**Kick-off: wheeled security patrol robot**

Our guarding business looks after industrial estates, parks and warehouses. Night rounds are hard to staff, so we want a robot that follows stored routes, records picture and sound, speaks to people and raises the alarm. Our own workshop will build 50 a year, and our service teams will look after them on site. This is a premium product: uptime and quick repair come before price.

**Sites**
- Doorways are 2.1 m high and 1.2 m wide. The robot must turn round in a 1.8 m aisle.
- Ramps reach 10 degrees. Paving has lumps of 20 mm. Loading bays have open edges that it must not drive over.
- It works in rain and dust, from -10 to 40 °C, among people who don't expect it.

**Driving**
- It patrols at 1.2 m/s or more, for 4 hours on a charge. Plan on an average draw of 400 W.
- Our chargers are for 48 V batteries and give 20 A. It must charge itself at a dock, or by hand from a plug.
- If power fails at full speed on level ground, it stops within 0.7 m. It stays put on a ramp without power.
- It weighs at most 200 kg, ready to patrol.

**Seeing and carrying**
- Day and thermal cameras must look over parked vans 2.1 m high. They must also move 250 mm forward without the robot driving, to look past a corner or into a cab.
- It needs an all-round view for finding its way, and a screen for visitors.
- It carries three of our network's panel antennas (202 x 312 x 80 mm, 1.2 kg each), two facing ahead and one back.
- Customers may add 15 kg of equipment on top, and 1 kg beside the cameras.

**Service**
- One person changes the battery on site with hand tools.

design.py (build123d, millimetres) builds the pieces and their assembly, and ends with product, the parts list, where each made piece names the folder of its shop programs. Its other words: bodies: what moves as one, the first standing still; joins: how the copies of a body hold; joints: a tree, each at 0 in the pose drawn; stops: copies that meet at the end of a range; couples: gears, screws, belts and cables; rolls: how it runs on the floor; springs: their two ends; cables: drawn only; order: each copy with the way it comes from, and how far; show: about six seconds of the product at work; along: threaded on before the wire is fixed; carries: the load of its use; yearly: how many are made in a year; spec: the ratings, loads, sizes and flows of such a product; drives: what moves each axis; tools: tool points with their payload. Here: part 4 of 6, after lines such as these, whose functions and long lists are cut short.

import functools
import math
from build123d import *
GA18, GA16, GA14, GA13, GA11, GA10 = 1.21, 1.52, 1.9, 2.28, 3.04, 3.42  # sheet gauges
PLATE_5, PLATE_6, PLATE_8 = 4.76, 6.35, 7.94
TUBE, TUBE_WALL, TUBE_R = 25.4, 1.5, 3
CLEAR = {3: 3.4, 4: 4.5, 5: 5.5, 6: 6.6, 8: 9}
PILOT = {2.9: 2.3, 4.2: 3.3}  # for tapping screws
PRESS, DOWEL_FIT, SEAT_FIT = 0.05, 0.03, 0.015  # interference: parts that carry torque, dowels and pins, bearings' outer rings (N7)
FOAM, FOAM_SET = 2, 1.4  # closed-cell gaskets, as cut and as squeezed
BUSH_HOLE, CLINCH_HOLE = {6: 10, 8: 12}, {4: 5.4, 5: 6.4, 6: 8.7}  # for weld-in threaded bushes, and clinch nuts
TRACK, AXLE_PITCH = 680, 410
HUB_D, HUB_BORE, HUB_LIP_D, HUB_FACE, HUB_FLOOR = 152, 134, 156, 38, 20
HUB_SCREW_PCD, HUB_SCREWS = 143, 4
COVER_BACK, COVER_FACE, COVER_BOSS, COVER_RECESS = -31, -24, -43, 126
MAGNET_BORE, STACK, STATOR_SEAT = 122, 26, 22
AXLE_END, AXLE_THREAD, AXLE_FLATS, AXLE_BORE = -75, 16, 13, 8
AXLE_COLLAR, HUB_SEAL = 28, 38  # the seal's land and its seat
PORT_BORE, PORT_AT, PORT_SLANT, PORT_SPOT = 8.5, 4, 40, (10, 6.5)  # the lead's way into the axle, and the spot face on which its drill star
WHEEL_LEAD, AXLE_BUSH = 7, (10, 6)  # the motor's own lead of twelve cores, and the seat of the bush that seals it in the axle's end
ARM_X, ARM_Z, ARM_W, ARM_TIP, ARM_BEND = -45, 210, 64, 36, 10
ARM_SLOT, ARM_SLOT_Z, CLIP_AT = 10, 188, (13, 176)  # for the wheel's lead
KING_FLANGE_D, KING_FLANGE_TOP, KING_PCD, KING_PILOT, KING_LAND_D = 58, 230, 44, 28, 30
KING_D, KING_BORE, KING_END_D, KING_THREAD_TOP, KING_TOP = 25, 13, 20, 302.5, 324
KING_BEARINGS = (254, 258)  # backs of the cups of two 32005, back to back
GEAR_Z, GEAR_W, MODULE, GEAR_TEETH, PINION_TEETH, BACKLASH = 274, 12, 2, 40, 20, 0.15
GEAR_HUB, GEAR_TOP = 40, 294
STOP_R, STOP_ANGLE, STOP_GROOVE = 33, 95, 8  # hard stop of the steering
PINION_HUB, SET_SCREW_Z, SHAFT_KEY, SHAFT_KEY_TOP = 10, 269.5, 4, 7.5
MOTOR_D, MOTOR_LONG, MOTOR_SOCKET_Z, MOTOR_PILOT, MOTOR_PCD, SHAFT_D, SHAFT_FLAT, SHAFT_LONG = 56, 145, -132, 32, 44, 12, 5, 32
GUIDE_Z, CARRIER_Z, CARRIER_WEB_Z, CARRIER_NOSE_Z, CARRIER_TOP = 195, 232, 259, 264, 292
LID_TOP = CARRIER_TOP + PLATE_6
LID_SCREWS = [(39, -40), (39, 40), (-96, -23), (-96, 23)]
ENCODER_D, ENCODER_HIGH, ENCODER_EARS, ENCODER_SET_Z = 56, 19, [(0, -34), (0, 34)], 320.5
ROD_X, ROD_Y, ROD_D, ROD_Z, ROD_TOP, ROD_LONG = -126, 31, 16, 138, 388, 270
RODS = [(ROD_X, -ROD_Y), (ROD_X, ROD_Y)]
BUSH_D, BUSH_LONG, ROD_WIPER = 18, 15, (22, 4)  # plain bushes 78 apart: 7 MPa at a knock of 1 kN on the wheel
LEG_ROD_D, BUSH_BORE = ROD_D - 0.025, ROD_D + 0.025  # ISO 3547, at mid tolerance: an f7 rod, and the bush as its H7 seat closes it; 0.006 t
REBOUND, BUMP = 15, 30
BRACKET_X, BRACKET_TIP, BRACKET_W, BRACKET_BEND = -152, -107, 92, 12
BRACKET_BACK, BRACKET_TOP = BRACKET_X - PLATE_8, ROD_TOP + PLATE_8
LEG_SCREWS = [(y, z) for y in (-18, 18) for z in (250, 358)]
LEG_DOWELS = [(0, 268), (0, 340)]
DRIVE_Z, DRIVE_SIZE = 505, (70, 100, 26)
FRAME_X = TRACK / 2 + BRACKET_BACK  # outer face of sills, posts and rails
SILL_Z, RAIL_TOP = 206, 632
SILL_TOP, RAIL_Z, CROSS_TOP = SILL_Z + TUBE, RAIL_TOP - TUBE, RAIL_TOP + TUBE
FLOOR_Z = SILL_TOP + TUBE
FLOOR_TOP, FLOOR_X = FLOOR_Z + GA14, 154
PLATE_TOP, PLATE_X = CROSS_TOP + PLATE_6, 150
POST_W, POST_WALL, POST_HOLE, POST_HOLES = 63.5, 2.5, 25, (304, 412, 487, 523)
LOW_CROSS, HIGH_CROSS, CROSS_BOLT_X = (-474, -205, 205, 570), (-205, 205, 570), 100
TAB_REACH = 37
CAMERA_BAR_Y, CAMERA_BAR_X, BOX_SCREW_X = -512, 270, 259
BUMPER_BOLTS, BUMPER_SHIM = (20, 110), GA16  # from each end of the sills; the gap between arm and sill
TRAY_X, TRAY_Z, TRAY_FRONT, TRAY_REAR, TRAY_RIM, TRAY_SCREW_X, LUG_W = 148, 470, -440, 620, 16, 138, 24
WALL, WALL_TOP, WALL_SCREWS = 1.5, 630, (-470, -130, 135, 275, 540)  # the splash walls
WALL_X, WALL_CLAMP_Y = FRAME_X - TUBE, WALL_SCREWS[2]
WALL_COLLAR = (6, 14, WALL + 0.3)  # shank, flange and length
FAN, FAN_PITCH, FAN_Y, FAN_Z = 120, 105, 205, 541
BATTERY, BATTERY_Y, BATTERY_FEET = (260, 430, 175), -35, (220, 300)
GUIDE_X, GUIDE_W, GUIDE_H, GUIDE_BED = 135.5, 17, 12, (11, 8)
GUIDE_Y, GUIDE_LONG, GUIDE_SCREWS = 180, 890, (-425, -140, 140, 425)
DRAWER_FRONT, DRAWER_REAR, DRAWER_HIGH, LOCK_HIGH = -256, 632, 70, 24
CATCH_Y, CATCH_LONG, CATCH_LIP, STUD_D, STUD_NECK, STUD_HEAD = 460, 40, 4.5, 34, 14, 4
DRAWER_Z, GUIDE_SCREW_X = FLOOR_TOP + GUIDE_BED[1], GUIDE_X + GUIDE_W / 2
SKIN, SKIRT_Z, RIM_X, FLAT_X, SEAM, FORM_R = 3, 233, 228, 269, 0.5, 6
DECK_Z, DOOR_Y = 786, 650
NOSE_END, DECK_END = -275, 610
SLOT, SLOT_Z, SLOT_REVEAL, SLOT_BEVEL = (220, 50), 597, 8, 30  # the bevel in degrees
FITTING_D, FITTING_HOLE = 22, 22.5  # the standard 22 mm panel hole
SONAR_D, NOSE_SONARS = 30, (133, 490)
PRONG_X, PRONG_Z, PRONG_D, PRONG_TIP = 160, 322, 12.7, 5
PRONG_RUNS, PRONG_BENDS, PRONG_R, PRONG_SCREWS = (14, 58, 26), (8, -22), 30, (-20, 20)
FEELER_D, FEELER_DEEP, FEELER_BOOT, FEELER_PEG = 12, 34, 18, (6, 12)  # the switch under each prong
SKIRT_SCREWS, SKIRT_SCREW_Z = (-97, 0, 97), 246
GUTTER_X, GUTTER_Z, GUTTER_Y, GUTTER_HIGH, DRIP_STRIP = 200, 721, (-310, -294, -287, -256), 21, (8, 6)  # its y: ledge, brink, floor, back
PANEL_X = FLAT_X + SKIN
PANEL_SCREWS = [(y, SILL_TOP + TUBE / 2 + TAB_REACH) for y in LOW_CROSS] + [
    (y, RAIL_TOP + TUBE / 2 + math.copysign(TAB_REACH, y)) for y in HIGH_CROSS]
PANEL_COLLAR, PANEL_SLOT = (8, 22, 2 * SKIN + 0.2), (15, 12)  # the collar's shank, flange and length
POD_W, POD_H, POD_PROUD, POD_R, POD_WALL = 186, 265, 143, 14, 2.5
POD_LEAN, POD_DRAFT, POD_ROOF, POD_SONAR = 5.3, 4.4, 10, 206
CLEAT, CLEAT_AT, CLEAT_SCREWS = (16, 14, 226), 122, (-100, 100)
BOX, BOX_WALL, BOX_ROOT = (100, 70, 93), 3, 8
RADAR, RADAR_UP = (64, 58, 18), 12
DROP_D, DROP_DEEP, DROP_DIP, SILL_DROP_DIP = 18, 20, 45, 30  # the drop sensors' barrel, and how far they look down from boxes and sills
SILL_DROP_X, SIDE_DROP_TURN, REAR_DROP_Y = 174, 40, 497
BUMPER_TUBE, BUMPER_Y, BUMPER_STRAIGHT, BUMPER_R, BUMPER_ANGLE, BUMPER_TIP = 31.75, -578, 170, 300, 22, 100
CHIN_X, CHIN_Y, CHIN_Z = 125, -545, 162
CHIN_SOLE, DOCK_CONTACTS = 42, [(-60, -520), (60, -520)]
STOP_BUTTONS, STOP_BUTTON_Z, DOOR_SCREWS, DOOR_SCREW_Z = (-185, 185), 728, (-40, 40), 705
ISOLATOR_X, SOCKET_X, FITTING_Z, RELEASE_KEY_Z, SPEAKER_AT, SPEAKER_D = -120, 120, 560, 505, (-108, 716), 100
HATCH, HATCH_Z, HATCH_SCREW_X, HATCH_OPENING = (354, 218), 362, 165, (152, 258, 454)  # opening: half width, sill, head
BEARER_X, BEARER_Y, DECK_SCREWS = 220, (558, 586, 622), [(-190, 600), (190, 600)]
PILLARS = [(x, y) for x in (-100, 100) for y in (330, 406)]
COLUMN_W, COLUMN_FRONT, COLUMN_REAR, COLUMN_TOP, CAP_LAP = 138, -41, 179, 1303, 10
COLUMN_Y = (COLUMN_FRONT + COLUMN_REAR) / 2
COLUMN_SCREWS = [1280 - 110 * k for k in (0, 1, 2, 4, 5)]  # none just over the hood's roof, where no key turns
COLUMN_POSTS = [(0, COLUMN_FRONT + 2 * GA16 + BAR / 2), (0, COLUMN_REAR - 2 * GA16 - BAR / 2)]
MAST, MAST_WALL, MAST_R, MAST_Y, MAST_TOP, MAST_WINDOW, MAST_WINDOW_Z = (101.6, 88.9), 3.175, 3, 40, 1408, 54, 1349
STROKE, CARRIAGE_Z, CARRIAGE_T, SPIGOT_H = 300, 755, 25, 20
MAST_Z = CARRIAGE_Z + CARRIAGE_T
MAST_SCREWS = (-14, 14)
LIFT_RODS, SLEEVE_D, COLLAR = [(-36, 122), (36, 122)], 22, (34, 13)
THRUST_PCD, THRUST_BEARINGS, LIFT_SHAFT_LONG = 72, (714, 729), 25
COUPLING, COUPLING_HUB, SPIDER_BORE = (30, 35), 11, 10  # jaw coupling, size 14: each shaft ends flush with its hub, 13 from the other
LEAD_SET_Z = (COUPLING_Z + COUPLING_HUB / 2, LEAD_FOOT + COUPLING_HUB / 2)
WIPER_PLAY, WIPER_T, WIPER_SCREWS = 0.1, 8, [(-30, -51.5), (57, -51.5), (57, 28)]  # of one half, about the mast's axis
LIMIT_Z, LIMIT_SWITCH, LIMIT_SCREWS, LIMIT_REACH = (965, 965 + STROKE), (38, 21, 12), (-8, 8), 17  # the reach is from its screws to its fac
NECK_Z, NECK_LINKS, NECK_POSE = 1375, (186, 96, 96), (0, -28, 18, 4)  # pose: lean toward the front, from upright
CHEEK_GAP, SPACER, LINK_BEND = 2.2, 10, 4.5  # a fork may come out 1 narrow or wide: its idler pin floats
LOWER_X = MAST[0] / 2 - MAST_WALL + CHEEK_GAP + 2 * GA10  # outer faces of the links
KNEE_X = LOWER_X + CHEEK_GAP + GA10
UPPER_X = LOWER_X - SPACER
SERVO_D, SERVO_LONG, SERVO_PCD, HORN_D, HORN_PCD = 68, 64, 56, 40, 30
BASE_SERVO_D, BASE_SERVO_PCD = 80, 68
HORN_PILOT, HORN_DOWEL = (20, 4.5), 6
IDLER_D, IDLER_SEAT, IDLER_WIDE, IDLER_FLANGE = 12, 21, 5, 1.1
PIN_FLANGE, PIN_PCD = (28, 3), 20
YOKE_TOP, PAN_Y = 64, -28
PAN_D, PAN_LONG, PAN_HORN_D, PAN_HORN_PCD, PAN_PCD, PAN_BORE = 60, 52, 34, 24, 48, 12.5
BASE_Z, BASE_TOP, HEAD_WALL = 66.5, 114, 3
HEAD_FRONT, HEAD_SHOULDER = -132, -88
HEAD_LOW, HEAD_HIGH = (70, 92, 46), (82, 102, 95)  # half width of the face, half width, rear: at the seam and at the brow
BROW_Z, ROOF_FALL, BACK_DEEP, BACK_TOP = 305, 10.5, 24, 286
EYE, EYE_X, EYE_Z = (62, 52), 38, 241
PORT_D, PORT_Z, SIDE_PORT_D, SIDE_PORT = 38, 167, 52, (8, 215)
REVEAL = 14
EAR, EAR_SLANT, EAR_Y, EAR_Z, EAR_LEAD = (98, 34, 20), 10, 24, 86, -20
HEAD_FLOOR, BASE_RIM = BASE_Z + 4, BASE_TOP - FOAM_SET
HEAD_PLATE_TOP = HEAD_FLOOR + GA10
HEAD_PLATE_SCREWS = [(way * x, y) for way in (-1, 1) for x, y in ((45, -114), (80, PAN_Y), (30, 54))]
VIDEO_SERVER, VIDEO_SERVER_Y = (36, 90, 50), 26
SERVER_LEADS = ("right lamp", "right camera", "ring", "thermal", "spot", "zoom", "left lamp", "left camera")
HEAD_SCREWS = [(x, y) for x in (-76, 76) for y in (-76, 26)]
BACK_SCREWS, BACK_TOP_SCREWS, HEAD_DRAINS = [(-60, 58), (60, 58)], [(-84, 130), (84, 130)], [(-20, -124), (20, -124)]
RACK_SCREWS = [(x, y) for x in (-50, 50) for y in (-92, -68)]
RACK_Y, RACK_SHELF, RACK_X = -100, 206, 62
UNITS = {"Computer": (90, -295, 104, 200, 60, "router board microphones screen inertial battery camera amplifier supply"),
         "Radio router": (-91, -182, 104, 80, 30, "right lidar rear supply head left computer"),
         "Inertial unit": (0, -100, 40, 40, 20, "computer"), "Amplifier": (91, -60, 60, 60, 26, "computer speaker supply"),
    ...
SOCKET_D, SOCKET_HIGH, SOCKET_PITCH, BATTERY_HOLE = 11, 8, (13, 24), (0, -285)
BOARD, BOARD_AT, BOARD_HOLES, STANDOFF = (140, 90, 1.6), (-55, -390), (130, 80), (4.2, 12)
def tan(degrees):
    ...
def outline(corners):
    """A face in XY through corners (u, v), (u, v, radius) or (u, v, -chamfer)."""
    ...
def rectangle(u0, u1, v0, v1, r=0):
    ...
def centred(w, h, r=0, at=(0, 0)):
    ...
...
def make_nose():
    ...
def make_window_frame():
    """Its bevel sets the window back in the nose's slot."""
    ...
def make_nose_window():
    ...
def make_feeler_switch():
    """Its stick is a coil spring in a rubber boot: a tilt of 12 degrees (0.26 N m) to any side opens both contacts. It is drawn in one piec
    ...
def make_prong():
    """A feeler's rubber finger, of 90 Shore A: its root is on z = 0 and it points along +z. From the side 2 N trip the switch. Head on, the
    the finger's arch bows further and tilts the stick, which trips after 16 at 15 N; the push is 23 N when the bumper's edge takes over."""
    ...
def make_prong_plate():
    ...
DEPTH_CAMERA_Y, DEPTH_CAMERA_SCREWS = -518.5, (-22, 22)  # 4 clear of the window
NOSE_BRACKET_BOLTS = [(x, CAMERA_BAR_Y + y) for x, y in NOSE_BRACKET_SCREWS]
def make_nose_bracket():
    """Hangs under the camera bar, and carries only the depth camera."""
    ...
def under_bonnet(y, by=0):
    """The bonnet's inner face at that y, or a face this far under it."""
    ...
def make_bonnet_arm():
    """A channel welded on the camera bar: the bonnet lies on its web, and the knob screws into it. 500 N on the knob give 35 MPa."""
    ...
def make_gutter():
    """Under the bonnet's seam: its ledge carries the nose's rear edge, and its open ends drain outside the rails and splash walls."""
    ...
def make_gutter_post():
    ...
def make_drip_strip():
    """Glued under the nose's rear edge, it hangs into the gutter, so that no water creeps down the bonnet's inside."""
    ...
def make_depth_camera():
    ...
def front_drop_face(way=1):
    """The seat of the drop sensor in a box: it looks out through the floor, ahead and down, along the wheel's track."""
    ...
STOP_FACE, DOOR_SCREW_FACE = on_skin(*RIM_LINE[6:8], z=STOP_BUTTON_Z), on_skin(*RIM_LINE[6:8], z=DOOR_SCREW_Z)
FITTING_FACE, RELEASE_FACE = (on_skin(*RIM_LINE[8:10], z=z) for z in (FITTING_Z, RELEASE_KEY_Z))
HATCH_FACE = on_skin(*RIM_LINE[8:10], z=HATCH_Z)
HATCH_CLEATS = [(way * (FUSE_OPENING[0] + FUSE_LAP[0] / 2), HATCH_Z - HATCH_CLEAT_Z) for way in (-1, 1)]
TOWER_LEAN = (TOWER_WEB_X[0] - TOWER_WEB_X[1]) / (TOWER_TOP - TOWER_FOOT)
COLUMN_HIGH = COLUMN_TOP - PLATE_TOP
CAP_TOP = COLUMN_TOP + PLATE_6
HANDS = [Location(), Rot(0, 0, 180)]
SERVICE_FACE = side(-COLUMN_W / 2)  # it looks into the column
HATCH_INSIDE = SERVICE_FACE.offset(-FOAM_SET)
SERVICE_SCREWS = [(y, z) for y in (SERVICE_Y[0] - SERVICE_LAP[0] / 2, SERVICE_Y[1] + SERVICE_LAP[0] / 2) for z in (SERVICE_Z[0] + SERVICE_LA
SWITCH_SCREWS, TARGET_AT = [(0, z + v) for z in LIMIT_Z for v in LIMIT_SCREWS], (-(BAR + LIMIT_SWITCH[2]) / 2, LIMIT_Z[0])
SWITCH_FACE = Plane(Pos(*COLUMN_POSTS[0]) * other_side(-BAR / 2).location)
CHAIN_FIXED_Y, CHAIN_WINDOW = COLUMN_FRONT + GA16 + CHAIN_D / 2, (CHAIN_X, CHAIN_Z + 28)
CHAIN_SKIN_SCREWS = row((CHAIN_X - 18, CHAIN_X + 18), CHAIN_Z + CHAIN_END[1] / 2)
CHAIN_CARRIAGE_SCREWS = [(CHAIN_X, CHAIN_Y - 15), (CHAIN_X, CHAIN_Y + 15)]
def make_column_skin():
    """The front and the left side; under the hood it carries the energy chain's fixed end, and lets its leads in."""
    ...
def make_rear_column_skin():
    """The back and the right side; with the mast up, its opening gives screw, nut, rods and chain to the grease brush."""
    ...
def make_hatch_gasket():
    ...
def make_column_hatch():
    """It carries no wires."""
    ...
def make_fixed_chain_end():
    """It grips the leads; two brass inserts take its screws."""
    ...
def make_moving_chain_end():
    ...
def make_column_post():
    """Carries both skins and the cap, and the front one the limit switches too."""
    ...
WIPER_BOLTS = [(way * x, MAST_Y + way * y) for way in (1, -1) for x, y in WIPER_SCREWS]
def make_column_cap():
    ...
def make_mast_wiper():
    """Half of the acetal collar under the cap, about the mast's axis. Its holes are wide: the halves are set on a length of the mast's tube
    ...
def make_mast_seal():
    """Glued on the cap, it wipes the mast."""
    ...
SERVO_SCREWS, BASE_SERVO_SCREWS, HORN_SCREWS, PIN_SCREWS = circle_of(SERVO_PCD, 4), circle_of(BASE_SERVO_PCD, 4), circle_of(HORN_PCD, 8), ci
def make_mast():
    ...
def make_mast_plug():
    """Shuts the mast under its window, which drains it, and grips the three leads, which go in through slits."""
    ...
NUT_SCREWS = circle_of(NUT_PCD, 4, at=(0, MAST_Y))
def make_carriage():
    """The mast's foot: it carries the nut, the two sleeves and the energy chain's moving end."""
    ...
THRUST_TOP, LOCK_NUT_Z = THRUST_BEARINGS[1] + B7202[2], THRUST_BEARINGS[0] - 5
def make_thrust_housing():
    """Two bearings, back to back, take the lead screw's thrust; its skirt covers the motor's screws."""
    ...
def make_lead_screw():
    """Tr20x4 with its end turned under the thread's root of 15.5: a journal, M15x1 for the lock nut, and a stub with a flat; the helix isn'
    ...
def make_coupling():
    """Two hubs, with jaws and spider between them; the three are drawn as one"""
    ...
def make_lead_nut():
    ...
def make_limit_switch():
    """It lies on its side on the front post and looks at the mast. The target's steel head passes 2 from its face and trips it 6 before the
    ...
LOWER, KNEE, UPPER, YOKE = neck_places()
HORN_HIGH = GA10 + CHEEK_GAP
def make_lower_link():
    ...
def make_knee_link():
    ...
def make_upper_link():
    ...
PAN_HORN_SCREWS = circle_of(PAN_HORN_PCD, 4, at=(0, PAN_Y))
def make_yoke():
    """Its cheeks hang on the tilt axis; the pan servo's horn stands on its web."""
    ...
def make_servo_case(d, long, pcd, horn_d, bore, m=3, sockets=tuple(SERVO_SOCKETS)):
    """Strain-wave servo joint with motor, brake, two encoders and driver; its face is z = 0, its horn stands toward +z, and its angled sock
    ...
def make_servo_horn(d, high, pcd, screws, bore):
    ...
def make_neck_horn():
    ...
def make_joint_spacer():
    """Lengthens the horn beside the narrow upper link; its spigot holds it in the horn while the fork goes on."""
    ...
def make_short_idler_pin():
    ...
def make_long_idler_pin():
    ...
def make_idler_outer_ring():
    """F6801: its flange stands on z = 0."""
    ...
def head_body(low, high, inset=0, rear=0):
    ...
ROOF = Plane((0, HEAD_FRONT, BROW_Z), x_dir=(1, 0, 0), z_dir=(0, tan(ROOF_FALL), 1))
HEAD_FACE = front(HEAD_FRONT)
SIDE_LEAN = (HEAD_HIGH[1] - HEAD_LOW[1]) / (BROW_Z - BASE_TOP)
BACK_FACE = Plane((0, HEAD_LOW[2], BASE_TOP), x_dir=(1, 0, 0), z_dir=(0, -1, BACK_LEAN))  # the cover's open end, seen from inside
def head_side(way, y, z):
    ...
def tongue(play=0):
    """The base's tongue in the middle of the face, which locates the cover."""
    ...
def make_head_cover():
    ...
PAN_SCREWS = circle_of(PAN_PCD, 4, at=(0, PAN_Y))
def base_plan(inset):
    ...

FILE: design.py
def make_head_base():
    """Its bosses stand over its rim, and set the gasket's squeeze."""
    lap = HEAD_FRONT + HEAD_WALL + 0.3
    with BuildPart() as base:
        extrude(level(BASE_Z) * base_plan(-1), amount=BASE_RIM - BASE_Z)
        extrude(level(HEAD_FLOOR) * base_plan(HEAD_WALL), amount=BASE_TOP, mode=Mode.SUBTRACT)
        extrude(front(HEAD_FRONT - 1) * tongue(), amount=-HEAD_WALL - 2)
        extrude(front(lap) * tongue(5), amount=-2)  # it laps the cover's notch from inside
        extrude(front(lap + 2) * rectangle(-39, 39, HEAD_FLOOR, BASE_RIM), amount=3)
        for x, y in HEAD_SCREWS + BACK_SCREWS:
            extrude(level(HEAD_FLOOR) * disc(14, (x, y)), amount=BASE_TOP - HEAD_FLOOR)
        drill(level(BASE_TOP), HEAD_SCREWS + BACK_SCREWS, CLEAR[3], BASE_TOP)
        drill(under(BASE_Z), flipped(HEAD_SCREWS + BACK_SCREWS), 8, BASE_TOP - 7 - BASE_Z)
        drill(level(HEAD_FLOOR), [(0, PAN_Y)], PAN_PCD + 10, 5)
        drill(level(HEAD_FLOOR), HEAD_PLATE_SCREWS, CLEAR[4], 5)
        drill(level(HEAD_FLOOR), HEAD_DRAINS, 4, 5)
        for way in (-1, 1):
            drill(ear_face(way), [(way * EAR_LEAD, 0)], 6, 5)
    return base.part


SERVER_PLACE = Pos(0, VIDEO_SERVER_Y, HEAD_PLATE_TOP) * Rot(0, 0, 90)
SERVER_SCREWS = [(v, VIDEO_SERVER_Y) for _, v in ears(VIDEO_SERVER[1])]


def make_head_plate():
    """It joins pan servo and camera rack in metal, and takes the printed base near its walls."""
    half = [(52, -121, 5), (66, -100, 5), (66, -60, 8), (87, -42, 5), (87, -14, 5), (66, 4, 8), (66, 40, 5), (38, 62, 5)]
    with BuildPart() as plate:
        extrude(level(HEAD_FLOOR) * outline(half + [(-x, y, r) for x, y, r in half[::-1]]), amount=GA10)
        top = level(HEAD_PLATE_TOP)
        drill(top, [(0, PAN_Y)], PAN_HORN_D + 2, GA10)
        countersink(under(HEAD_FLOOR), flipped(PAN_SCREWS), 3, GA10 + 1)
        drill(top, HEAD_PLATE_SCREWS, CLINCH_HOLE[4], GA10)
        drill(top, RACK_SCREWS, 3, GA10)
        drill(top, SERVER_SCREWS, 4, GA10)
    return plate.part


def make_base_gasket():
    with BuildPart() as gasket:
        extrude(level(BASE_RIM) * (base_plan(-1) - base_plan(HEAD_WALL) - centred(68, 20, at=(0, HEAD_FRONT))), amount=FOAM)
    return gasket.part


def make_back_gasket():
    """It follows the cover's open end, and stops what runs under the back's lip."""
    up = BACK_FACE.y_dir
    top = (ROOF.origin - BACK_FACE.origin).dot(ROOF.z_dir) / up.dot(ROOF.z_dir)
    low, high = HEAD_LOW[1], HEAD_LOW[1] + top * up.Z * SIDE_LEAN
    with BuildPart() as gasket:
        extrude(BACK_FACE * strip([(-low, 1.2), (-high, top, 7), (high, top, 7), (low, 1.2)], 6), amount=-FOAM)
    return gasket.part


def make_head_back():
    """A rim round the cover's open back, with a lip over its roof; the roof's water runs off at the lip's ends."""
    deep, rear = BACK_DEEP * -BACK_FACE.z_dir.Y, BACK_FACE.reverse()
    with BuildPart() as back:
        add(head_body(BASE_TOP, BACK_TOP, -1, BACK_DEEP))
        add(head_body(BASE_TOP - 1, BACK_TOP + 1, -5, FOAM_SET / rear.z_dir.Y), mode=Mode.SUBTRACT)
        add(head_body(BASE_TOP + 12, BACK_TOP - 30, 7, BACK_DEEP - HEAD_WALL), mode=Mode.SUBTRACT)
        roof_z = lambda y: BROW_Z - (y - HEAD_FRONT) * tan(ROOF_FALL) + 0.5
        extrude(Plane.YZ * outline([(72, roof_z(72)), (72, BACK_TOP, 3), (95, BACK_TOP), (95, roof_z(95))]), amount=HEAD_HIGH[1] - 1, both=True)
        for at in BACK_TOP_SCREWS:  # bosses that set the gasket's squeeze
            extrude(BACK_FACE * disc(13, at), amount=-deep)
        drill(rear.offset(5), flipped(BACK_TOP_SCREWS), 7, 0, above=deep)
        drill(rear.offset(5), flipped(BACK_TOP_SCREWS), CLEAR[3], 5)
        drill(under(BASE_TOP), flipped(BACK_SCREWS), PILOT[2.9], 11)
    return back.part


def ear_face(way):
    return Plane((way * (HEAD_LOW[1] + 1), EAR_Y, EAR_Z), x_dir=(0, way, 0), z_dir=(way, 0, 0))


def make_ear():
    """The warning lamp's cover on each side of the base."""
    def section(inset, r):
        u, v = EAR[0] / 2 - inset, EAR[1] / 2 - inset
        return outline([(EAR_SLANT - u, -v, r), (u - EAR_SLANT, -v, r), (u, v, r), (-u, v, r)])
    with BuildPart() as ear:
        loft([section(0, 6), level(EAR[2]) * section(3, 7)], ruled=True)
        loft([section(3, 4), level(EAR[2] - 3) * section(5.5, 5)], ruled=True, mode=Mode.SUBTRACT)
    return ear.part


def make_warning_lamp():
    with BuildPart() as lamp:
        extrude(centred(60, 14, 2), amount=4)
    return lamp.part


def bezel(shape):
    """A window's sleeve, flush with the outside on z = 0; its flange is glued inside the wall and its inner end carries the glass."""
    with BuildPart() as part:
        extrude(shape(-0.25), amount=-REVEAL)
        extrude(level(-HEAD_WALL) * shape(3), amount=HEAD_WALL - REVEAL)
        extrude(shape(-2.5), amount=-REVEAL, mode=Mode.SUBTRACT)
    return part.part


def eye_shape(grow):
    return centred(EYE[0] + 2 * grow, EYE[1] + 2 * grow, 5 + grow)


def make_eye_bezel():
    return bezel(eye_shape)


def make_port_bezel():
    return bezel(lambda grow: disc(PORT_D + 2 * grow))


def make_side_bezel():
    return bezel(lambda grow: disc(SIDE_PORT_D + 2 * grow))


def make_eye_glass():
    with BuildPart() as glass:
        extrude(level(-REVEAL) * eye_shape(2), amount=-2)
    return glass.part


def make_round_unit(d, long):
    """A sealed lamp or camera whose front ring is bonded to a bezel."""
    with BuildPart() as unit:
        revolve(half_section([(0, -REVEAL), (d / 2 + 2, -REVEAL), (d / 2 + 2, -REVEAL - 6), (d / 2 - 6, -REVEAL - 8), (d / 2 - 6, -REVEAL - long, 2), (0, -REVEAL - long)]), Axis.Z)
    return unit.part


CAMERA_SCREWS = [(x, y) for x in (-EYE_X, EYE_X) for y in (-78, -52)]


def make_camera_rack():
    """Carries both cameras behind their windows."""
    with BuildPart() as rack:
        extrude(Plane.YZ * folded([(-61, HEAD_PLATE_TOP), (RACK_Y - 6, HEAD_PLATE_TOP), (RACK_Y - 6, RACK_SHELF), (-36, RACK_SHELF)], GA14, 2), amount=RACK_X, both=True)
        cut_through(front(RACK_Y - 6), centred(56, 70, 10, (0, PORT_Z - 12)), 5)
        drill(level(HEAD_PLATE_TOP + GA14), RACK_SCREWS, CLEAR[3], GA14)
        drill(level(RACK_SHELF), CAMERA_SCREWS, CLEAR[3], GA14)
    return rack.part


@functools.cache
def make_camera(long):
    """A block camera that stands on the rack and looks along -y."""
    with BuildPart() as camera:
        extrude(level(RACK_SHELF) * rectangle(-24, 24, -100, long - 100, 3), amount=54)
        extrude(front(-100) * disc(36, (0, EYE_Z - 1)), amount=13)
        drill(under(RACK_SHELF), [(0, -y) for _, y in CAMERA_SCREWS[:2]], 3, 6)
    return camera.part


def make_slip_ring():
    """Its case is bonded in the pan servo's bore; its rotor isn't drawn apart"""
    r = PAN_BORE / 2 - 0.05
    with BuildPart() as part:
        revolve(half_section([(0, -14), (r, -14), (r, 0), (12, 0), (12, 3), (8, 3), (8, 16, 1), (0, 16)]), Axis.Z)
    return part.part


# ================================================================ places
LEG_NAMES = [f"{end} {hand}" for hand in ("left", "right") for end in ("front", "middle", "rear")]
LEG_SPOTS = [(way, y) for way in (1, -1) for y in (-AXLE_PITCH, 0, AXLE_PITCH)]
LEGS = [Pos(way * TRACK / 2, y) * Rot(0, 0, 90 - 90 * way) for way, y in LEG_SPOTS]
AXLES = [leg * AXLE_PLACE for leg in LEGS]
PODS = [leg * Pos(PANEL_X - TRACK / 2, 0, SKIRT_Z) for leg in LEGS]
ENDS = [Location(), Pos(0, 2 * FRAME_MID) * Rot(0, 0, 180)]  # front and rear bumper
SILL_BUSHES = [Pos(0, FRAME_MID) * hand * place for hand in HANDS for place in seats(side(FRAME_X - TUBE), row(SILL_BOLTS, SILL_Z + TUBE / 2))]
BUMPER_ARMS = [end * Pos(way * (SILL_X - TUBE - BUMPER_SHIM), 0, SILL_Z + TUBE / 2) * Rot(0, 90 - 90 * way, 0) for end in ENDS for way in (1, -1)]
BAR_Z = RAIL_TOP + TUBE / 2
BOX_ROOTS = [Pos(way * (CAMERA_BAR_X + 1), CAMERA_BAR_Y, BAR_Z) for way in (1, -1)]
BOXES = [root * Rot(0, turn, 0) for root, turn in zip(BOX_ROOTS, (0, 180))]
RADARS = [root * front(BOX_WALL + RADAR[2] - BOX[1] / 2).location * Pos(way * BOX[0] / 2, RADAR_UP) for root, way in zip(BOX_ROOTS, (1, -1))]
# each side's tabs: three aim abeam of the front, middle and rear wheel, past its sweep, and one at the track behind
TAB_AIMS = [*((y - way * DROP_REACH * math.sin(math.radians(SIDE_DROP_TURN)), way * SIDE_DROP_TURN) for y, way in ((-AXLE_PITCH, -1), (0, -1), (AXLE_PITCH, 1))),
            (REAR_DROP_Y, math.degrees(math.acos((TRACK / 2 - SILL_DROP_X) / DROP_REACH)))]
SENSOR_TABS = [Pos(way * SILL_DROP_X, y, SILL_TOP) * Rot(0, 0, 90 - way * (90 - turn)) for way in (1, -1) for y, turn in TAB_AIMS]
DROPS = [*(root * front_drop_face(way).location for root, way in zip(BOX_ROOTS, (1, -1))), *(tab * SILL_DROP_FACE.location for tab in SENSOR_TABS)]
FEELERS = seats(PRONG_FACE.offset(PLATE_6), row((PRONG_X, -PRONG_X)))
BOX_BACK = front(BOX[1] / 2 - BOX_WALL).reverse()
TABS = [Pos(way * CROSS_X, y, z) * Rot(0, 0, 90 - 90 * way) * Plane.YZ.location * Rot(0, 0, turn) for way in (1, -1)
        for y, z, turn in [(y, SILL_TOP + TUBE / 2, 0) for y in LOW_CROSS] + [(y, BAR_Z, 180 * (y < 0)) for y in HIGH_CROSS]]
PANEL_SEATS = [tab * Pos(0, TAB_REACH, GA10) for tab in TABS]
CLAMPED_SEATS, SLIDING_SEATS = PANEL_SEATS[::len(PANEL_SCREWS)], [at for k, at in enumerate(PANEL_SEATS) if k % len(PANEL_SCREWS)]
UPRIGHT_CLEAT = Rot(0, 0, 90) * CLEAT_FACE.location.inverse()
TOWER_SKIN = GA13 * math.hypot(1, TOWER_LEAN)  # the leaning web's thickness along x
WALL_SEATS = [(y, place) for face, z in ((side(WALL_X).reverse(), -WALL_SCREW_Z), (side(-WALL_X), WALL_SCREW_Z)) for y, place in zip(WALL_SCREWS, seats(face, row(WALL_SCREWS, z)))]
FANS = [side(WALL_X).location * Pos(FAN_Y, FAN_Z), other_side(-WALL_X).location * Pos(-FAN_Y, FAN_Z)]
DRIVE_EARS = [(y, DRIVE_Z + z) for y, z in ears(DRIVE_SIZE[1])]
LIFT_AXIS = Pos(0, MAST_Y)
LIFT_MOTOR_PLACE, LIFT_SHAFTS = LIFT_AXIS * Pos(0, 0, CROSS_TOP) * Rot(0, 0, 90), LIFT_AXIS * Rot(0, 0, 45)
COLLARS = [Pos(x, y, z) for z in (CARRIAGE_Z - COLLAR[1], MAST_Z + STROKE) for x, y in LIFT_RODS]
BUTTONS = [BUTTON_FACE.location, *seats(STOP_FACE, row(STOP_BUTTONS)), *seats(FITTING_FACE, row((ISOLATOR_X, SOCKET_X))), *seats(RELEASE_FACE, [(SOCKET_X, 0)])]
SONARS = [*(pod * side(POD_PROUD).location * Pos(0, POD_SONAR) for pod in PODS), *seats(nose_sonar_face(), row((-NOSE_SONARS[0], NOSE_SONARS[0])))]
# each neck joint on its inner link: where it lies, the link's outer face and wall, and the spacer beside it
NECK_JOINTS = [(Pos(0, MAST_Y, NECK_Z), MAST[0] / 2, MAST_WALL, 0), (LOWER * Pos(0, 0, NECK_LINKS[0]), LOWER_X, GA10, 0),
               (UPPER, UPPER_X, GA10, SPACER), (UPPER * Pos(0, 0, NECK_LINKS[2]), UPPER_X, GA10, SPACER)]
SERVOS = [at * side(x - wall).location for at, x, wall, _ in NECK_JOINTS]
FORKS = [joint[0] * Rot(outer - inner, 0, 0) for joint, inner, outer in zip(NECK_JOINTS, (0, NECK_POSE[0], NECK_POSE[2], NECK_POSE[2]), (*NECK_POSE[:2], NECK_POSE[1], NECK_POSE[3]))]
HORNS = [fork * side(x - wall).location for fork, (_, x, wall, _) in zip(FORKS, NECK_JOINTS)]
HORN_CHEEKS = [horn * Pos(0, 0, HORN_HIGH + joint[3] + GA10) for horn, joint in zip(HORNS, NECK_JOINTS)]
IDLERS = [at * other_side(wall - x).location for at, x, wall, _ in NECK_JOINTS]
IDLER_SEATS = [idler * Pos(0, 0, joint[2]) for idler, joint in zip(IDLERS, NECK_JOINTS)]
IDLER_CHEEKS = [fork * other_side(-x).location for fork, x in zip(FORKS, (LOWER_X, KNEE_X, KNEE_X, KNEE_X))]
PAN_SOCKET, PAN_HORN_HIGH = (0, -19.5), HEAD_PLATE_TOP - YOKE_TOP
PAN = YOKE * under(HEAD_PLATE_TOP).location * Pos(0, -PAN_Y)
EYES = [YOKE * place for place in seats(HEAD_FACE, row((-EYE_X, EYE_X), EYE_Z))]
PORT = YOKE * HEAD_FACE.location * Pos(0, PORT_Z)
SIDE_PORTS = [YOKE * head_side(way, *SIDE_PORT).location for way in (1, -1)]
EARS = [YOKE * ear_face(way).location for way in (1, -1)]


def each(places, spots):
    return [place * spot for place in places for spot in spots]


def fit(places, part):
    return [place * part for place in places]


def bumper_ends():
    line = bumper_line(BUMPER_TUBE / 2)
    return [Plane((*a[:2], SILL_Z + BUMPER_TUBE / 2), x_dir=(0, 0, 1), z_dir=(a[0] - b[0], a[1] - b[1], 0)).location for a, b in (line[:2], line[:1:-1])]


def unit(name, fins=0):
    x, y, *size, leads = UNITS[name]
    return Pos(x, y, TRAY_TOP) * make_unit(*size, len(leads.split()), fins)


if __name__ == "__main__":
    assembly = Compound(children=[
        *fit([Pos(way * SILL_X, FRAME_MID, SILL_Z + TUBE / 2) for way in (1, -1)], make_sill()),  # Sill
        *fit([Pos(way * SILL_X, 0, RAIL_Z + TUBE / 2) for way in (1, -1)], make_rail()),  # Rail
        *fit([Pos(0, y, SILL_TOP + TUBE / 2) for y in LOW_CROSS] + [Pos(0, y, BAR_Z) for y in HIGH_CROSS], make_cross_tube()),  # Cross tube
        Pos(0, CAMERA_BAR_Y, BAR_Z) * make_camera_bar(),  # Camera bar
        *fit(LEGS, make_leg_post()),  # Leg post
        *fit(TABS, make_panel_tab()),  # Panel tab
        *fit(LEGS, make_tray_lug()),  # Tray lug
        *fit(SENSOR_TABS, make_sensor_tab()),  # Sensor tab
        *fit([Pos(0, CATCH_Y, SILL_TOP + TUBE / 2) * hand for hand in HANDS], make_catch_stub()),  # Catch stub
        make_bonnet_arm(),  # Bonnet arm
        *fit([Pos(way * SILL_X, sum(GUTTER_Y[2:]) / 2) for way in (1, -1)], make_gutter_post()),  # Gutter post
        make_gutter(),  # Gutter
        make_floor(),  # Floor
        make_chin(),  # Chin
        *fit(seats(level(SILL_TOP), FLOOR_BOLTS) + seats(level(RAIL_TOP), PLATE_BOLTS) + seats(level(SILL_TOP), CATCH_BOLTS), ring(6, BUSH_HOLE[6], TUBE)),  # Cross bush
        *fit(SILL_BUSHES, ring(8, BUSH_HOLE[8], TUBE)),  # Sill bush
        *fit(seats(level(FLOOR_TOP), FLOOR_BOLTS[2:]) + seats(under(SILL_TOP - GA14), flipped(FLOOR_BOLTS[:2])), button_screw(6, 12)),  # Floor screw
        *fit(seats(level(PLATE_TOP), PLATE_BOLTS[:-2]) + seats(level(PLATE_TOP + GA14), PLATE_BOLTS[-2:]), cap_screw(6, 20)),  # Plate screw
        *fit(seats(under(FLOOR_Z), flipped(GUIDE_BOLTS)) + [place for face in (SKIRT_FACE, DOOR_FACE) for place in seats(face.offset(-SKIN - GA14).reverse(), row(SKIRT_SCREWS))]
             + seats(DOOR_SCREW_FACE.offset(-SKIN - GA11).reverse(), row(DOOR_SCREWS)) + seats(under(DECK_Z - SKIN - GA14), flipped(DECK_SCREWS))
             + each(TABS, seats(under(0), [(0, -TAB_REACH)])) + seats(under(FLOOR_Z), flipped(SOCKET_BOLTS)) + seats(under(TRAY_Z - GA11), flipped(TRAY_SCREWS))
             + seats(front(DRAWER_REAR - GA11), row((LOCK_X, -LOCK_X), LOCK_Z)), make_clinch_nut(5, 8.7)),  # Clinch nut
        *fit([place for z in (FLOOR_TOP, SILL_TOP) for place in seats(level(z), [EDGE_LEAD, *DOCK_CONTACTS])] + seats(front(CHIN_Y), [(0, CHIN_LEAD_Z)]), make_grommet(12, GA14)),  # Floor grommet
        *fit(DROPS, make_fitting(24, 8, DROP_D, DROP_DEEP)),  # Drop sensor
        *fit(seats(under(CHIN_Z), flipped(DOCK_CONTACTS)), make_fitting(26, 4, DROP_D, DROP_DEEP)),  # Charging contact
        *fit(each(DROPS[:2], [Pos(0, 0, -BOX_WALL - 4)]) + each(DROPS[2:], [Pos(0, 0, -GA14 - 4)]) + seats(level(CHIN_Z + GA14), DOCK_CONTACTS), nut(DROP_D, 24, 4)),  # Sensor nut
        *fit(ENDS, make_bumper_bar()),  # Bumper bar
        *fit(BUMPER_ARMS, make_bumper_arm()),  # Bumper arm
        *fit(BUMPER_ARMS, make_bumper_shim()),  # Bumper shim
        *fit(ENDS, make_safety_edge()),  # Safety edge
        make_bumper_apron(),  # Bumper apron
        *fit(each(ENDS, bumper_ends()), make_tube_plug()),  # Tube plug
        *fit(each(SILL_BUSHES, [under(-POST_WALL - BUMPER_SHIM).location]), button_screw(8, 16)),  # Bumper bolt
        *fit(each(ENDS, seats(front(BUMPER_Y).reverse(), [(0, -EDGE_LEAD_Z)])), make_grommet(6, TUBE_WALL)),  # Bar grommet
        *fit(seats(front(CAMERA_BAR_Y + TUBE / 2).reverse(), row((-RADAR_LEAD_X, RADAR_LEAD_X), -BAR_Z)), make_grommet(12, TUBE_WALL, bore=10)),  # Radar grommet

        *fit(AXLES, make_axle()),  # Axle
        *fit(AXLES, make_stator()),  # Stator
        *fit(AXLES, make_brake_body()),  # Brake body
        *fit(AXLES, make_brake_disc()),  # Brake disc
        *fit(AXLES, make_hub()),  # Hub
        *fit(each(AXLES, [Pos(0, 0, -STACK / 2)]), ring(MAGNET_BORE, HUB_BORE - 0.1, STACK)),  # Magnet ring
        *fit(AXLES, make_tyre()),  # Tyre
        *fit(AXLES, make_hub_cover()),  # Hub cover
        *fit(each(AXLES, seats(under(COVER_BACK), circle_of(HUB_SCREW_PCD, HUB_SCREWS))), button_screw(4, 12)),  # Hub screw
        *fit(each(AXLES, [Pos(0, 0, HUB_FLOOR)]), inner_ring(*B6003)),  # Hub bearing inner
        *fit(each(AXLES, [Pos(0, 0, HUB_FLOOR)]), outer_ring(*B6003)),  # Hub bearing outer
        *fit(each(AXLES, [Pos(0, 0, COVER_FACE - B6004[2])]), inner_ring(*B6004)),  # Cover bearing inner
        *fit(each(AXLES, [Pos(0, 0, COVER_FACE - B6004[2])]), outer_ring(*B6004)),  # Cover bearing outer
        *fit(each(AXLES, [Pos(0, 0, COVER_BOSS - 0.3)]), ring(AXLE_COLLAR, HUB_SEAL, 7)),  # Hub seal
        *fit(AXLES, make_axle_collar()),  # Axle collar
        *fit(each(AXLES, [under(ARM_X - PLATE_8).location]), make_locking_nut()),  # Axle nut
        *fit(each(AXLES, [Pos(0, 0, AXLE_END)]), ring(WHEEL_LEAD, AXLE_BUSH[0] + 0.5, AXLE_BUSH[1])),  # Axle bush
        *fit(each(AXLES, [AXLE_PORT.offset(-12).location]), ring(WHEEL_LEAD, PORT_BORE + 0.3, 10)),  # Port bush
        *fit(LEGS, make_wheel_arm()),  # Wheel arm
        *fit(each(LEGS, seats(under(ARM_Z), KING_SCREWS)), button_screw(6, 20)),  # Arm screw
        *fit(LEGS, make_lead_clip()),  # Lead clip
        *fit(each(LEGS, seats(side(ARM_BACK - 1.5).reverse(), flipped([CLIP_AT]))), button_screw(4, 8)),  # Clip screw
        *fit(LEGS, make_kingpin()),  # Kingpin
        *fit(each(LEGS, KING_CUPS), make_bearing_cone()),  # Kingpin bearing inner
        *fit(each(LEGS, KING_CUPS), make_bearing_cup()),  # Kingpin bearing outer
        *fit(each(LEGS, [Pos(0, 0, KING_BEARINGS[0])]), ring(KING_D + 0.1, 30, KING_BEARINGS[1] - KING_BEARINGS[0])),  # Kingpin spacer
        *fit(each(LEGS, [Pos(0, 0, KING_TOP - 10)]), ring(WHEEL_LEAD, KING_BORE + 0.6, 10)),  # Kingpin bush
        *fit(each(LEGS, [Pos(0, 0, CARRIER_Z - 0.3)]), ring(KING_LAND_D, B32005[1], 7)),  # Kingpin seal
        *fit(LEGS, make_key()),  # Key
        *fit(LEGS, make_steering_gear()),  # Steering gear
        *fit(each(LEGS, [Pos(STOP_R, 0, GEAR_Z - 6)]), pin(6, 16)),  # Stop pin
        *fit(each(LEGS, [Pos(0, 0, GEAR_TOP)]), make_slotted_nut(KING_D, 38, 7)),  # Kingpin nut
        *fit(LEGS, make_carrier()),  # Carrier
        *fit(LEGS, make_carrier_lid()),  # Carrier lid
        *fit(each(LEGS, seats(level(LID_TOP), LID_SCREWS)), cap_screw(5, 16)),  # Lid screw
        *fit(each(LEGS, [MOTOR_FACE.location]), make_gear_motor()),  # Steering motor
        *fit(each(LEGS, [PINION_PLACE * under(LID_TOP).location]), make_motor_shaft(SHAFT_LONG, keyed=True)),  # Steering shaft
        *fit(each(LEGS, seats(MOTOR_FACE.offset(PLATE_6), circle_of(MOTOR_PCD, 4))), cap_screw(5, 14)),  # Motor screw
        *fit(each(LEGS, [PINION_PLACE]), make_steering_pinion()),  # Steering pinion
        *fit(each(LEGS, [PINION_PLACE * side(SHAFT_KEY_TOP + 5).location * Pos(0, SET_SCREW_Z)]), set_screw(5, 5)),  # Pinion screw
        *fit(LEGS, make_encoder_case()),  # Encoder
        *fit(LEGS, make_encoder_hub()),  # Encoder hub
        *fit(each(LEGS, seats(side(KING_END_D / 2 + 3), [(0, ENCODER_SET_Z)])), set_screw(3, 3)),  # Encoder set screw
        *fit(each(LEGS, seats(level(LID_TOP + 3), ENCODER_EARS)), button_screw(4, 8)),  # Encoder screw

        *fit(each(LEGS, seats(level(GUIDE_Z + ROD_WIPER[1]), RODS) + seats(level(CARRIER_TOP - BUSH_LONG), RODS)), ring(BUSH_BORE, BUSH_D + PRESS, BUSH_LONG)),  # Rod bush
        *fit(each(LEGS, seats(level(GUIDE_Z), RODS) + seats(level(LID_TOP - ROD_WIPER[1]), RODS)), ring(LEG_ROD_D, *ROD_WIPER)),  # Rod wiper
        *fit(each(LEGS, seats(level(BRACKET_TOP - ROD_LONG), RODS)), make_guide_rod(LEG_ROD_D, ROD_LONG, both_ends=False)),  # Leg rod
        *fit(LEGS, make_rod_keeper()),  # Rod keeper
        *fit(each(LEGS, seats(level(LID_TOP), RODS)), make_coil_spring()),  # Coil spring
        *fit(each(LEGS, seats(level(ROD_Z), RODS)), make_rebound_stop()),  # Rebound stop
        *fit(each(LEGS, [Pos(ROD_X, 0, LID_TOP + BUMP)]), make_bump_stop()),  # Bump stop
        *fit(each(LEGS, [Pos(ROD_X, 0)]), make_damper_body()),  # Damper
        *fit(each(LEGS, [Pos(ROD_X, 0)]), make_damper_rod()),  # Damper rod
        *fit(LEGS, make_leg_bracket()),  # Leg bracket
        *fit(each(LEGS, seats(level(BRACKET_TOP + GA11), RODS)), button_screw(8, 16)),  # Rod screw
        *fit(each(LEGS, [Pos(ROD_X, 0, BRACKET_TOP + GA11)]), cap_screw(5, 20)),  # Damper screw
        *fit(each(LEGS, seats(side(BRACKET_X - 12), LEG_DOWELS)), pin(6, 12)),  # Leg dowel
        *fit(each(LEGS, seats(side(BRACKET_X), LEG_SCREWS)), flat_screw(8, 20)),  # Leg screw
        *fit(each(LEGS, seats(other_side(BRACKET_BACK - POST_WALL), LEG_SCREWS)), nut(8, 13, 6.8)),  # Weld nut
        *fit(each(LEGS, seats(side(BRACKET_BACK), [(0, DRIVE_Z)])), make_leg_drive()),  # Leg drive
        *fit(each(LEGS, seats(side(BRACKET_BACK + 2), DRIVE_EARS)), button_screw(4, 8)),  # Drive screw
        *fit(each(LEGS, seats(other_side(BRACKET_BACK - POST_WALL), DRIVE_EARS)), make_clinch_nut(4, 7.9)),  # Post nut

        *fit([Pos(0, GUIDE_Y, FLOOR_TOP) * hand * Pos(GUIDE_X, 0) for hand in HANDS], make_drawer_guide()),  # Drawer guide
        *fit(seats(level(GUIDE_TOP), GUIDE_BOLTS[:-2]), cap_screw(5, 16)),  # Guide screw
        *fit([Pos(way * LOCK_X, 0) for way in (1, -1)], make_drawer_stop()),  # Drawer stop
        *fit(seats(level(GUIDE_TOP + GA11), GUIDE_BOLTS[-2:]), cap_screw(5, 20)),  # Stop screw
        *fit(seats(front(DRAWER_REAR + GA13).reverse(), row((LOCK_X, -LOCK_X), -LOCK_Z)), cap_screw(5, 10)),  # Lock screw
        *fit([Pos(0, CATCH_Y, GUIDE_TOP) * hand * Pos(GUIDE_X, 0) for hand in HANDS], make_drawer_catch()),  # Drawer catch
        *fit(seats(level(GUIDE_TOP + CATCH_H), CATCH_BOLTS), cap_screw(6, 65)),  # Catch screw
        *fit(seats(level(0), FLOOR_BOLTS[:2]), make_drawer_stud()),  # Drawer stud
        *fit(seats(level(STUD_TOP), FLOOR_BOLTS[:2]), button_screw(6, 25)),  # Stud screw
        make_battery_socket(),  # Battery socket
        *fit(seats(level(FLOOR_TOP + 4), SOCKET_BOLTS), button_screw(5, 10)),  # Socket screw
        make_drawer(),  # Drawer
        Pos(0, BATTERY_Y, DRAWER_TOP) * make_battery(),  # Battery
        *fit(seats(under(DRAWER_Z), flipped(BATTERY_SCREWS)), button_screw(6, 12)),  # Battery screw
        make_tray(),  # Tray
        *fit(seats(level(TRAY_TOP), TRAY_SCREWS), button_screw(5, 10)),  # Tray screw
        Pos(*BATTERY_HOLE, TRAY_TOP) * make_grommet(30, GA14),  # Tray grommet
        *fit([side(x).location for x in (WALL_X - WALL, -WALL_X)], make_splash_wall()),  # Splash wall
        *fit([place for y, place in WALL_SEATS if y in WALL_SLOTS], make_wall_collar()),  # Wall collar
        *fit([place * Pos(0, 0, WALL_COLLAR[2] + 1 if y in WALL_SLOTS else WALL) for y, place in WALL_SEATS], tapping_screw(4.2, 13)),  # Wall screw
        *fit(FANS, make_fan()),  # Fan
        *fit(each(FANS, seats(under(-WALL), corners_of(FAN_PITCH, FAN_PITCH))), button_screw(4, 35)),  # Fan screw
        *fit(each(FANS, seats(level(25), corners_of(FAN_PITCH, FAN_PITCH))), nut(4, 7, 5)),  # Fan nut
        unit("Computer", 12),  # Computer
        unit("Radio router"),  # Radio router
        unit("Inertial unit"),  # Inertial unit
        unit("Amplifier", 4),  # Amplifier
        unit("Converter 24 V", 10),  # Converter 24 V
        unit("Converter 12 V", 4),  # Converter 12 V
        unit("Bus bar"),  # Bus bar
        unit("Contactor"),  # Contactor
        unit("Main fuse"),  # Main fuse
        unit("Charge relay"),  # Charge relay
        unit("Charge diodes", 4),  # Charge diodes
        unit("Sonar unit"),  # Sonar unit
        unit("Release battery"),  # Release battery
        unit("Branch fuses"),  # Branch fuses
        unit("Auxiliary fuse"),  # Auxiliary fuse
        unit("Safety relay"),  # Safety relay
        *fit(seats(level(TRAY_TOP + 2), UNIT_SCREWS), button_screw(4, 6)),  # Unit screw
        *fit(seats(under(TRAY_Z), flipped(UNIT_SCREWS)), make_clinch_nut(4, 7.9)),  # Tray nut
        *fit(seats(level(TRAY_Z), BOARD_SCREWS), ring(3, *STANDOFF)),  # Standoff
        Pos(*BOARD_AT, BOARD_Z) * make_control_board(),  # Control board
        *fit(seats(level(BOARD_Z + BOARD[2]), BOARD_SCREWS), button_screw(3, 6)),  # Board screw

        make_mast_plate(),  # Mast plate
        Pos(*SWITCH_CABLE, PLATE_TOP) * make_grommet(18, PLATE_6),  # Plate grommet
        LIFT_MOTOR_PLACE * make_gear_motor(),  # Lift motor
        LIFT_SHAFTS * Pos(0, 0, CROSS_TOP) * make_motor_shaft(LIFT_SHAFT_LONG, keyed=False),  # Lift shaft
        *fit(seats(level(PLATE_TOP), circle_of(MOTOR_PCD, 4, at=(0, MAST_Y))), cap_screw(5, 14)),  # Motor screw
        LIFT_AXIS * make_thrust_housing(),  # Thrust housing
        *fit(seats(level(PLATE_TOP + 9), THRUST_SCREWS), cap_screw(6, 16)),  # Housing screw
        *fit([LIFT_AXIS * Pos(0, 0, z) for z in THRUST_BEARINGS], inner_ring(*B7202)),  # Thrust bearing inner
        *fit([LIFT_AXIS * Pos(0, 0, z) for z in THRUST_BEARINGS], outer_ring(*B7202)),  # Thrust bearing outer
        LIFT_AXIS * Pos(0, 0, THRUST_BEARINGS[0] + B7202[2]) * ring(B7202[0] + 0.1, 20, THRUST_BEARINGS[1] - THRUST_BEARINGS[0] - B7202[2]),  # Thrust spacer
        LIFT_SHAFTS * make_lead_screw(),  # Lead screw
        LIFT_SHAFTS * make_coupling(),  # Coupling
        *fit(each([LIFT_SHAFTS], seats(side(COUPLING[0] / 2), [(0, z) for z in LEAD_SET_Z])), set_screw(4, 10)),  # Lead set screw
        LIFT_AXIS * Pos(0, 0, LOCK_NUT_Z) * make_slotted_nut(B7202[0], 25, THRUST_BEARINGS[0] - LOCK_NUT_Z),  # Lead lock nut
        LIFT_AXIS * Pos(0, 0, CARRIAGE_Z) * make_lead_nut(),  # Lead nut
        *fit(seats(level(MAST_Z + SPIGOT_H), NUT_SCREWS), cap_screw(5, 55)),  # Nut screw
        make_carriage(),  # Carriage
        front(MAST_Y - MAST[1] / 2).location * Pos(*TARGET_AT) * cap_screw(5, 6),  # Switch target
        make_moving_chain_end(),  # Moving chain end
        make_fixed_chain_end(),  # Fixed chain end
        *fit(seats(under(CARRIAGE_Z - 3), flipped(CHAIN_CARRIAGE_SCREWS)) + seats(front(COLUMN_FRONT), CHAIN_SKIN_SCREWS), button_screw(4, 10)),  # Chain screw
        front(COLUMN_FRONT).location * Pos(*CHAIN_WINDOW) * make_grommet(30, GA16),  # Column grommet
        *fit(seats(level(CARRIAGE_Z), LIFT_RODS), ring(ROD_D + 0.06, SLEEVE_D + PRESS, CARRIAGE_T)),  # Lift sleeve
        *fit(seats(level(PLATE_TOP), LIFT_RODS), make_guide_rod(ROD_D, COLUMN_HIGH)),  # Lift rod
        *fit(COLLARS, make_clamp_collar()),  # Stop collar
        *fit(each(COLLARS, [COLLAR_FACE.location]), cap_screw(5, 14)),  # Collar screw
        make_mast(),  # Mast
        make_mast_plug(),  # Mast plug
        *fit(each([LIFT_AXIS * hand for hand in HANDS], seats(side(MAST[0] / 2), row(MAST_SCREWS, MAST_Z + SPIGOT_H / 2))), button_screw(5, 12)),  # Mast screw
        *fit([Pos(*COLUMN_POSTS[0]), Pos(*COLUMN_POSTS[1]) * HANDS[1]], make_column_post()),  # Column post
        *fit(seats(under(CROSS_TOP), flipped(LIFT_RODS + COLUMN_POSTS + PILLARS)), cap_screw(8, 16)),  # Foot screw
        *fit(seats(SWITCH_FACE, [(0, z) for z in LIMIT_Z]), make_limit_switch()),  # Limit switch
        *fit(seats(SWITCH_FACE.offset(LIMIT_SWITCH[2]), SWITCH_SCREWS), cap_screw(3, 20)),  # Switch screw
        make_column_skin(),  # Column skin
        make_rear_column_skin(),  # Rear column skin
        *fit(seats(SERVICE_FACE.offset(GA16), SERVICE_SCREWS), make_clinch_nut(4, 7.9)),  # Hatch nut
        make_hatch_gasket(),  # Hatch gasket
        make_column_hatch(),  # Column hatch
        *fit(seats(HATCH_INSIDE.offset(-GA16).reverse(), flipped(SERVICE_SCREWS)), button_screw(4, 8)),  # Hatch screw
        *fit(each([Pos(0, COLUMN_Y) * hand for hand in HANDS], seats(front(COLUMN_FRONT - COLUMN_Y), [(0, z) for z in COLUMN_SCREWS])), button_screw(4, 10)),  # Column screw
        make_column_cap(),  # Column cap
        *fit(seats(level(CAP_TOP), LIFT_RODS + COLUMN_POSTS), flat_screw(8, 16)),  # Cap screw
        make_mast_seal(),  # Mast seal
        *fit([LIFT_AXIS * hand for hand in HANDS], make_mast_wiper()),  # Mast wiper
        *fit(seats(under(COLUMN_TOP - WIPER_T), flipped(WIPER_BOLTS)), button_screw(4, 14)),  # Wiper screw

        LOWER * make_lower_link(),  # Lower link
        KNEE * make_knee_link(),  # Knee link
        UPPER * make_upper_link(),  # Upper link
        YOKE * make_yoke(),  # Yoke
        SERVOS[0] * make_servo_case(BASE_SERVO_D, SERVO_LONG, BASE_SERVO_PCD, HORN_D, 8, m=4),  # Base servo
        HORNS[0] * make_neck_horn(),  # Base horn
        *fit(each(SERVOS[:1], seats(level(MAST_WALL), BASE_SERVO_SCREWS)), flat_screw(4, 10)),  # Base servo screw
        *fit(SERVOS[1:], make_servo_case(SERVO_D, SERVO_LONG, SERVO_PCD, HORN_D, 8)),  # Neck servo
        *fit(HORNS[1:], make_neck_horn()),  # Neck horn
        *fit(each(SERVOS[1:], seats(level(GA10), SERVO_SCREWS)), flat_screw(3, 10)),  # Servo screw
        *fit(each(HORN_CHEEKS[:2], seats(level(0), HORN_SCREWS)), button_screw(4, 12)),  # Horn screw
        *fit(each(HORN_CHEEKS[2:], seats(level(0), HORN_SCREWS)), button_screw(4, 20)),  # Long horn screw
        *fit(each(HORNS[2:], [Pos(0, 0, HORN_HIGH)]), make_joint_spacer()),  # Joint spacer
        *fit(each(HORN_CHEEKS, [Pos(0, 0, -16)]), pin(HORN_DOWEL, 16)),  # Horn dowel
        *fit(IDLER_SEATS, make_idler_outer_ring()),  # Idler bearing outer
        *fit(each(IDLER_SEATS, [Pos(0, 0, IDLER_FLANGE - IDLER_WIDE)]), ring(IDLER_D, 15, IDLER_WIDE)),  # Idler bearing inner
        *fit(IDLER_CHEEKS[:2], make_short_idler_pin()),  # Short idler pin
        *fit(IDLER_CHEEKS[2:], make_long_idler_pin()),  # Long idler pin
        *fit(each(IDLER_CHEEKS, seats(level(PIN_FLANGE[1]), PIN_SCREWS)), button_screw(3, 6)),  # Idler screw
        YOKE * under(YOKE_TOP - GA10).location * Pos(0, -PAN_Y) * make_grommet(12, GA10, bore=10),  # Yoke grommet

        PAN * make_servo_case(PAN_D, PAN_LONG, PAN_PCD, PAN_HORN_D, PAN_BORE, sockets=(PAN_SOCKET,)),  # Pan servo
        PAN * make_servo_horn(PAN_HORN_D, PAN_HORN_HIGH, PAN_HORN_PCD, len(PAN_HORN_SCREWS), 14),  # Pan horn
        *fit(each([PAN], seats(level(GA10), circle_of(PAN_PCD, 4))), flat_screw(3, 10)),  # Servo screw
        *fit(each([YOKE], seats(under(YOKE_TOP - GA10), flipped(PAN_HORN_SCREWS))), button_screw(4, 12)),  # Horn screw
        YOKE * Pos(0, PAN_Y, HEAD_PLATE_TOP + PAN_LONG) * make_slip_ring(),  # Slip ring
        YOKE * make_head_base(),  # Head base
        YOKE * make_head_plate(),  # Head plate
        *fit(each([YOKE], seats(level(HEAD_PLATE_TOP), HEAD_PLATE_SCREWS)), make_clinch_nut(4, 7.9)),  # Head plate nut
        *fit(each([YOKE], seats(under(BASE_Z), flipped(HEAD_PLATE_SCREWS))), button_screw(4, 10)),  # Head plate screw
        YOKE * SERVER_PLACE * make_unit(*VIDEO_SERVER, len(SERVER_LEADS)),  # Video server
        *fit(each([YOKE], seats(level(HEAD_PLATE_TOP + 2), SERVER_SCREWS)), button_screw(4, 5)),  # Server screw
        YOKE * make_base_gasket(),  # Base gasket
        YOKE * make_back_gasket(),  # Back gasket
        YOKE * make_head_cover(),  # Head cover
        YOKE * make_head_back(),  # Head back
        *fit(each([YOKE], seats(under(BASE_TOP - 7), flipped(HEAD_SCREWS + BACK_SCREWS)) + seats(BACK_FACE.reverse().offset(5), flipped(BACK_TOP_SCREWS))), tapping_screw(2.9, 16)),  # Head screw
        *fit(EARS, make_ear()),  # Ear
        *fit(EARS, make_warning_lamp()),  # Warning lamp
        *fit(EYES, make_eye_bezel()),  # Eye bezel
        EYES[1] * make_eye_glass(),  # Eye glass
        EYES[0] * make_eye_glass(),  # Thermal window
        PORT * make_port_bezel(),  # Port bezel
        PORT * make_round_unit(PORT_D, 30),  # Spot lamp
        *fit(SIDE_PORTS, make_side_bezel()),  # Side bezel
        *fit(SIDE_PORTS, make_round_unit(SIDE_PORT_D, 14)),  # Side camera
        YOKE * make_camera_rack(),  # Camera rack
        *fit(each([YOKE], seats(level(HEAD_PLATE_TOP + GA14), RACK_SCREWS)), button_screw(3, 5)),  # Rack screw
        YOKE * Pos(EYE_X, 0) * make_camera(90),  # Zoom camera
        YOKE * Pos(-EYE_X, 0) * make_camera(60),  # Thermal camera
        *fit(each([YOKE], seats(under(RACK_SHELF - GA14), flipped(CAMERA_SCREWS))), button_screw(3, 6)),  # Camera screw

        make_left_shell(),  # Left shell
        make_right_shell(),  # Right shell
        make_left_panel(),  # Left panel
        make_right_panel(),  # Right panel
        *fit(each(CLAMPED_SEATS, [Pos(0, 0, 2 * SKIN)]), button_screw(5, 12)),  # Panel screw
        *fit(SLIDING_SEATS, make_panel_collar()),  # Panel collar
        *fit(each(SLIDING_SEATS, [Pos(0, 0, PANEL_COLLAR[2] + 1)]), button_screw(5, 16)),  # Long panel screw
        *fit([lamp_face(way).location for way in (1, -1)], make_marker_lamp()),  # Marker lamp
        *fit(each(PODS, CLEAT_PLACES) + each(seats(HATCH_FACE.offset(-SKIN), row((-HATCH_SCREW_X, HATCH_SCREW_X))), [UPRIGHT_CLEAT]), make_pod_cleat()),  # Pod cleat
        *fit(each(seats(HATCH_FACE.offset(-SKIN), HATCH_CLEATS), [UPRIGHT_CLEAT]), make_hatch_cleat()),  # Hatch cleat
        *fit(PODS[:2] + PODS[3:5], make_pod()),  # Pod
        *fit(PODS[2::3], make_rear_pod()),  # Rear pod
        *fit(each(PODS, [place for face in POD_SCREW_FACES for place in seats(face, row(CLEAT_SCREWS))]), button_screw(4, 14)),  # Pod screw
        *fit(SONARS, make_fitting(SONAR_D, 3, FITTING_D, 20)),  # Ultrasonic sensor
        *fit(each(SONARS[:6], [Pos(0, 0, -POD_WALL - 4)]) + each(SONARS[6:] + BUTTONS, [Pos(0, 0, -SKIN - 4)]), make_slotted_nut(FITTING_D, 30, 4)),  # Panel nut
        make_nose(),  # Nose
        under_bonnet(NOSE_END - DRIP_STRIP[0] / 2 - 1).location * make_drip_strip(),  # Drip strip
        SLOT_FACE.offset(-SKIN - SLOT_REVEAL).location * make_window_frame(),  # Window frame
        SLOT_FACE.offset(-SKIN - SLOT_REVEAL - 2).location * make_nose_window(),  # Nose window
        *fit(FEELERS, make_feeler_switch()),  # Feeler switch
        *fit(each(FEELERS, [under(-PLATE_6 - SKIN).location]), nut(FEELER_D, 18, 6)),  # Feeler nut
        *fit(each(FEELERS, [Pos(0, 0, FEELER_BOOT)]), make_prong()),  # Prong
        *fit(each(FEELERS, [Pos(0, 0, -PLATE_6)]), make_prong_plate()),  # Prong plate
        *fit(each(FEELERS, seats(under(-PLATE_6 - SKIN), [(0, v) for v in PRONG_SCREWS])), button_screw(4, 8)),  # Prong screw
        *fit(seats(SKIRT_FACE, row(SKIRT_SCREWS)), cap_screw(5, 10)),  # Nose screw
        *fit(seats(DOOR_FACE, row(SKIRT_SCREWS)) + seats(DOOR_SCREW_FACE, row(DOOR_SCREWS)), button_screw(5, 10)),  # Cover screw
        make_nose_bracket(),  # Nose bracket
        *fit(seats(under(RAIL_TOP - GA11), flipped(NOSE_BRACKET_BOLTS)), tapping_screw(4.2, 13)),  # Nose bracket screw
        front(DEPTH_CAMERA_Y).location * Pos(0, SLOT_Z) * make_depth_camera(),  # Depth camera
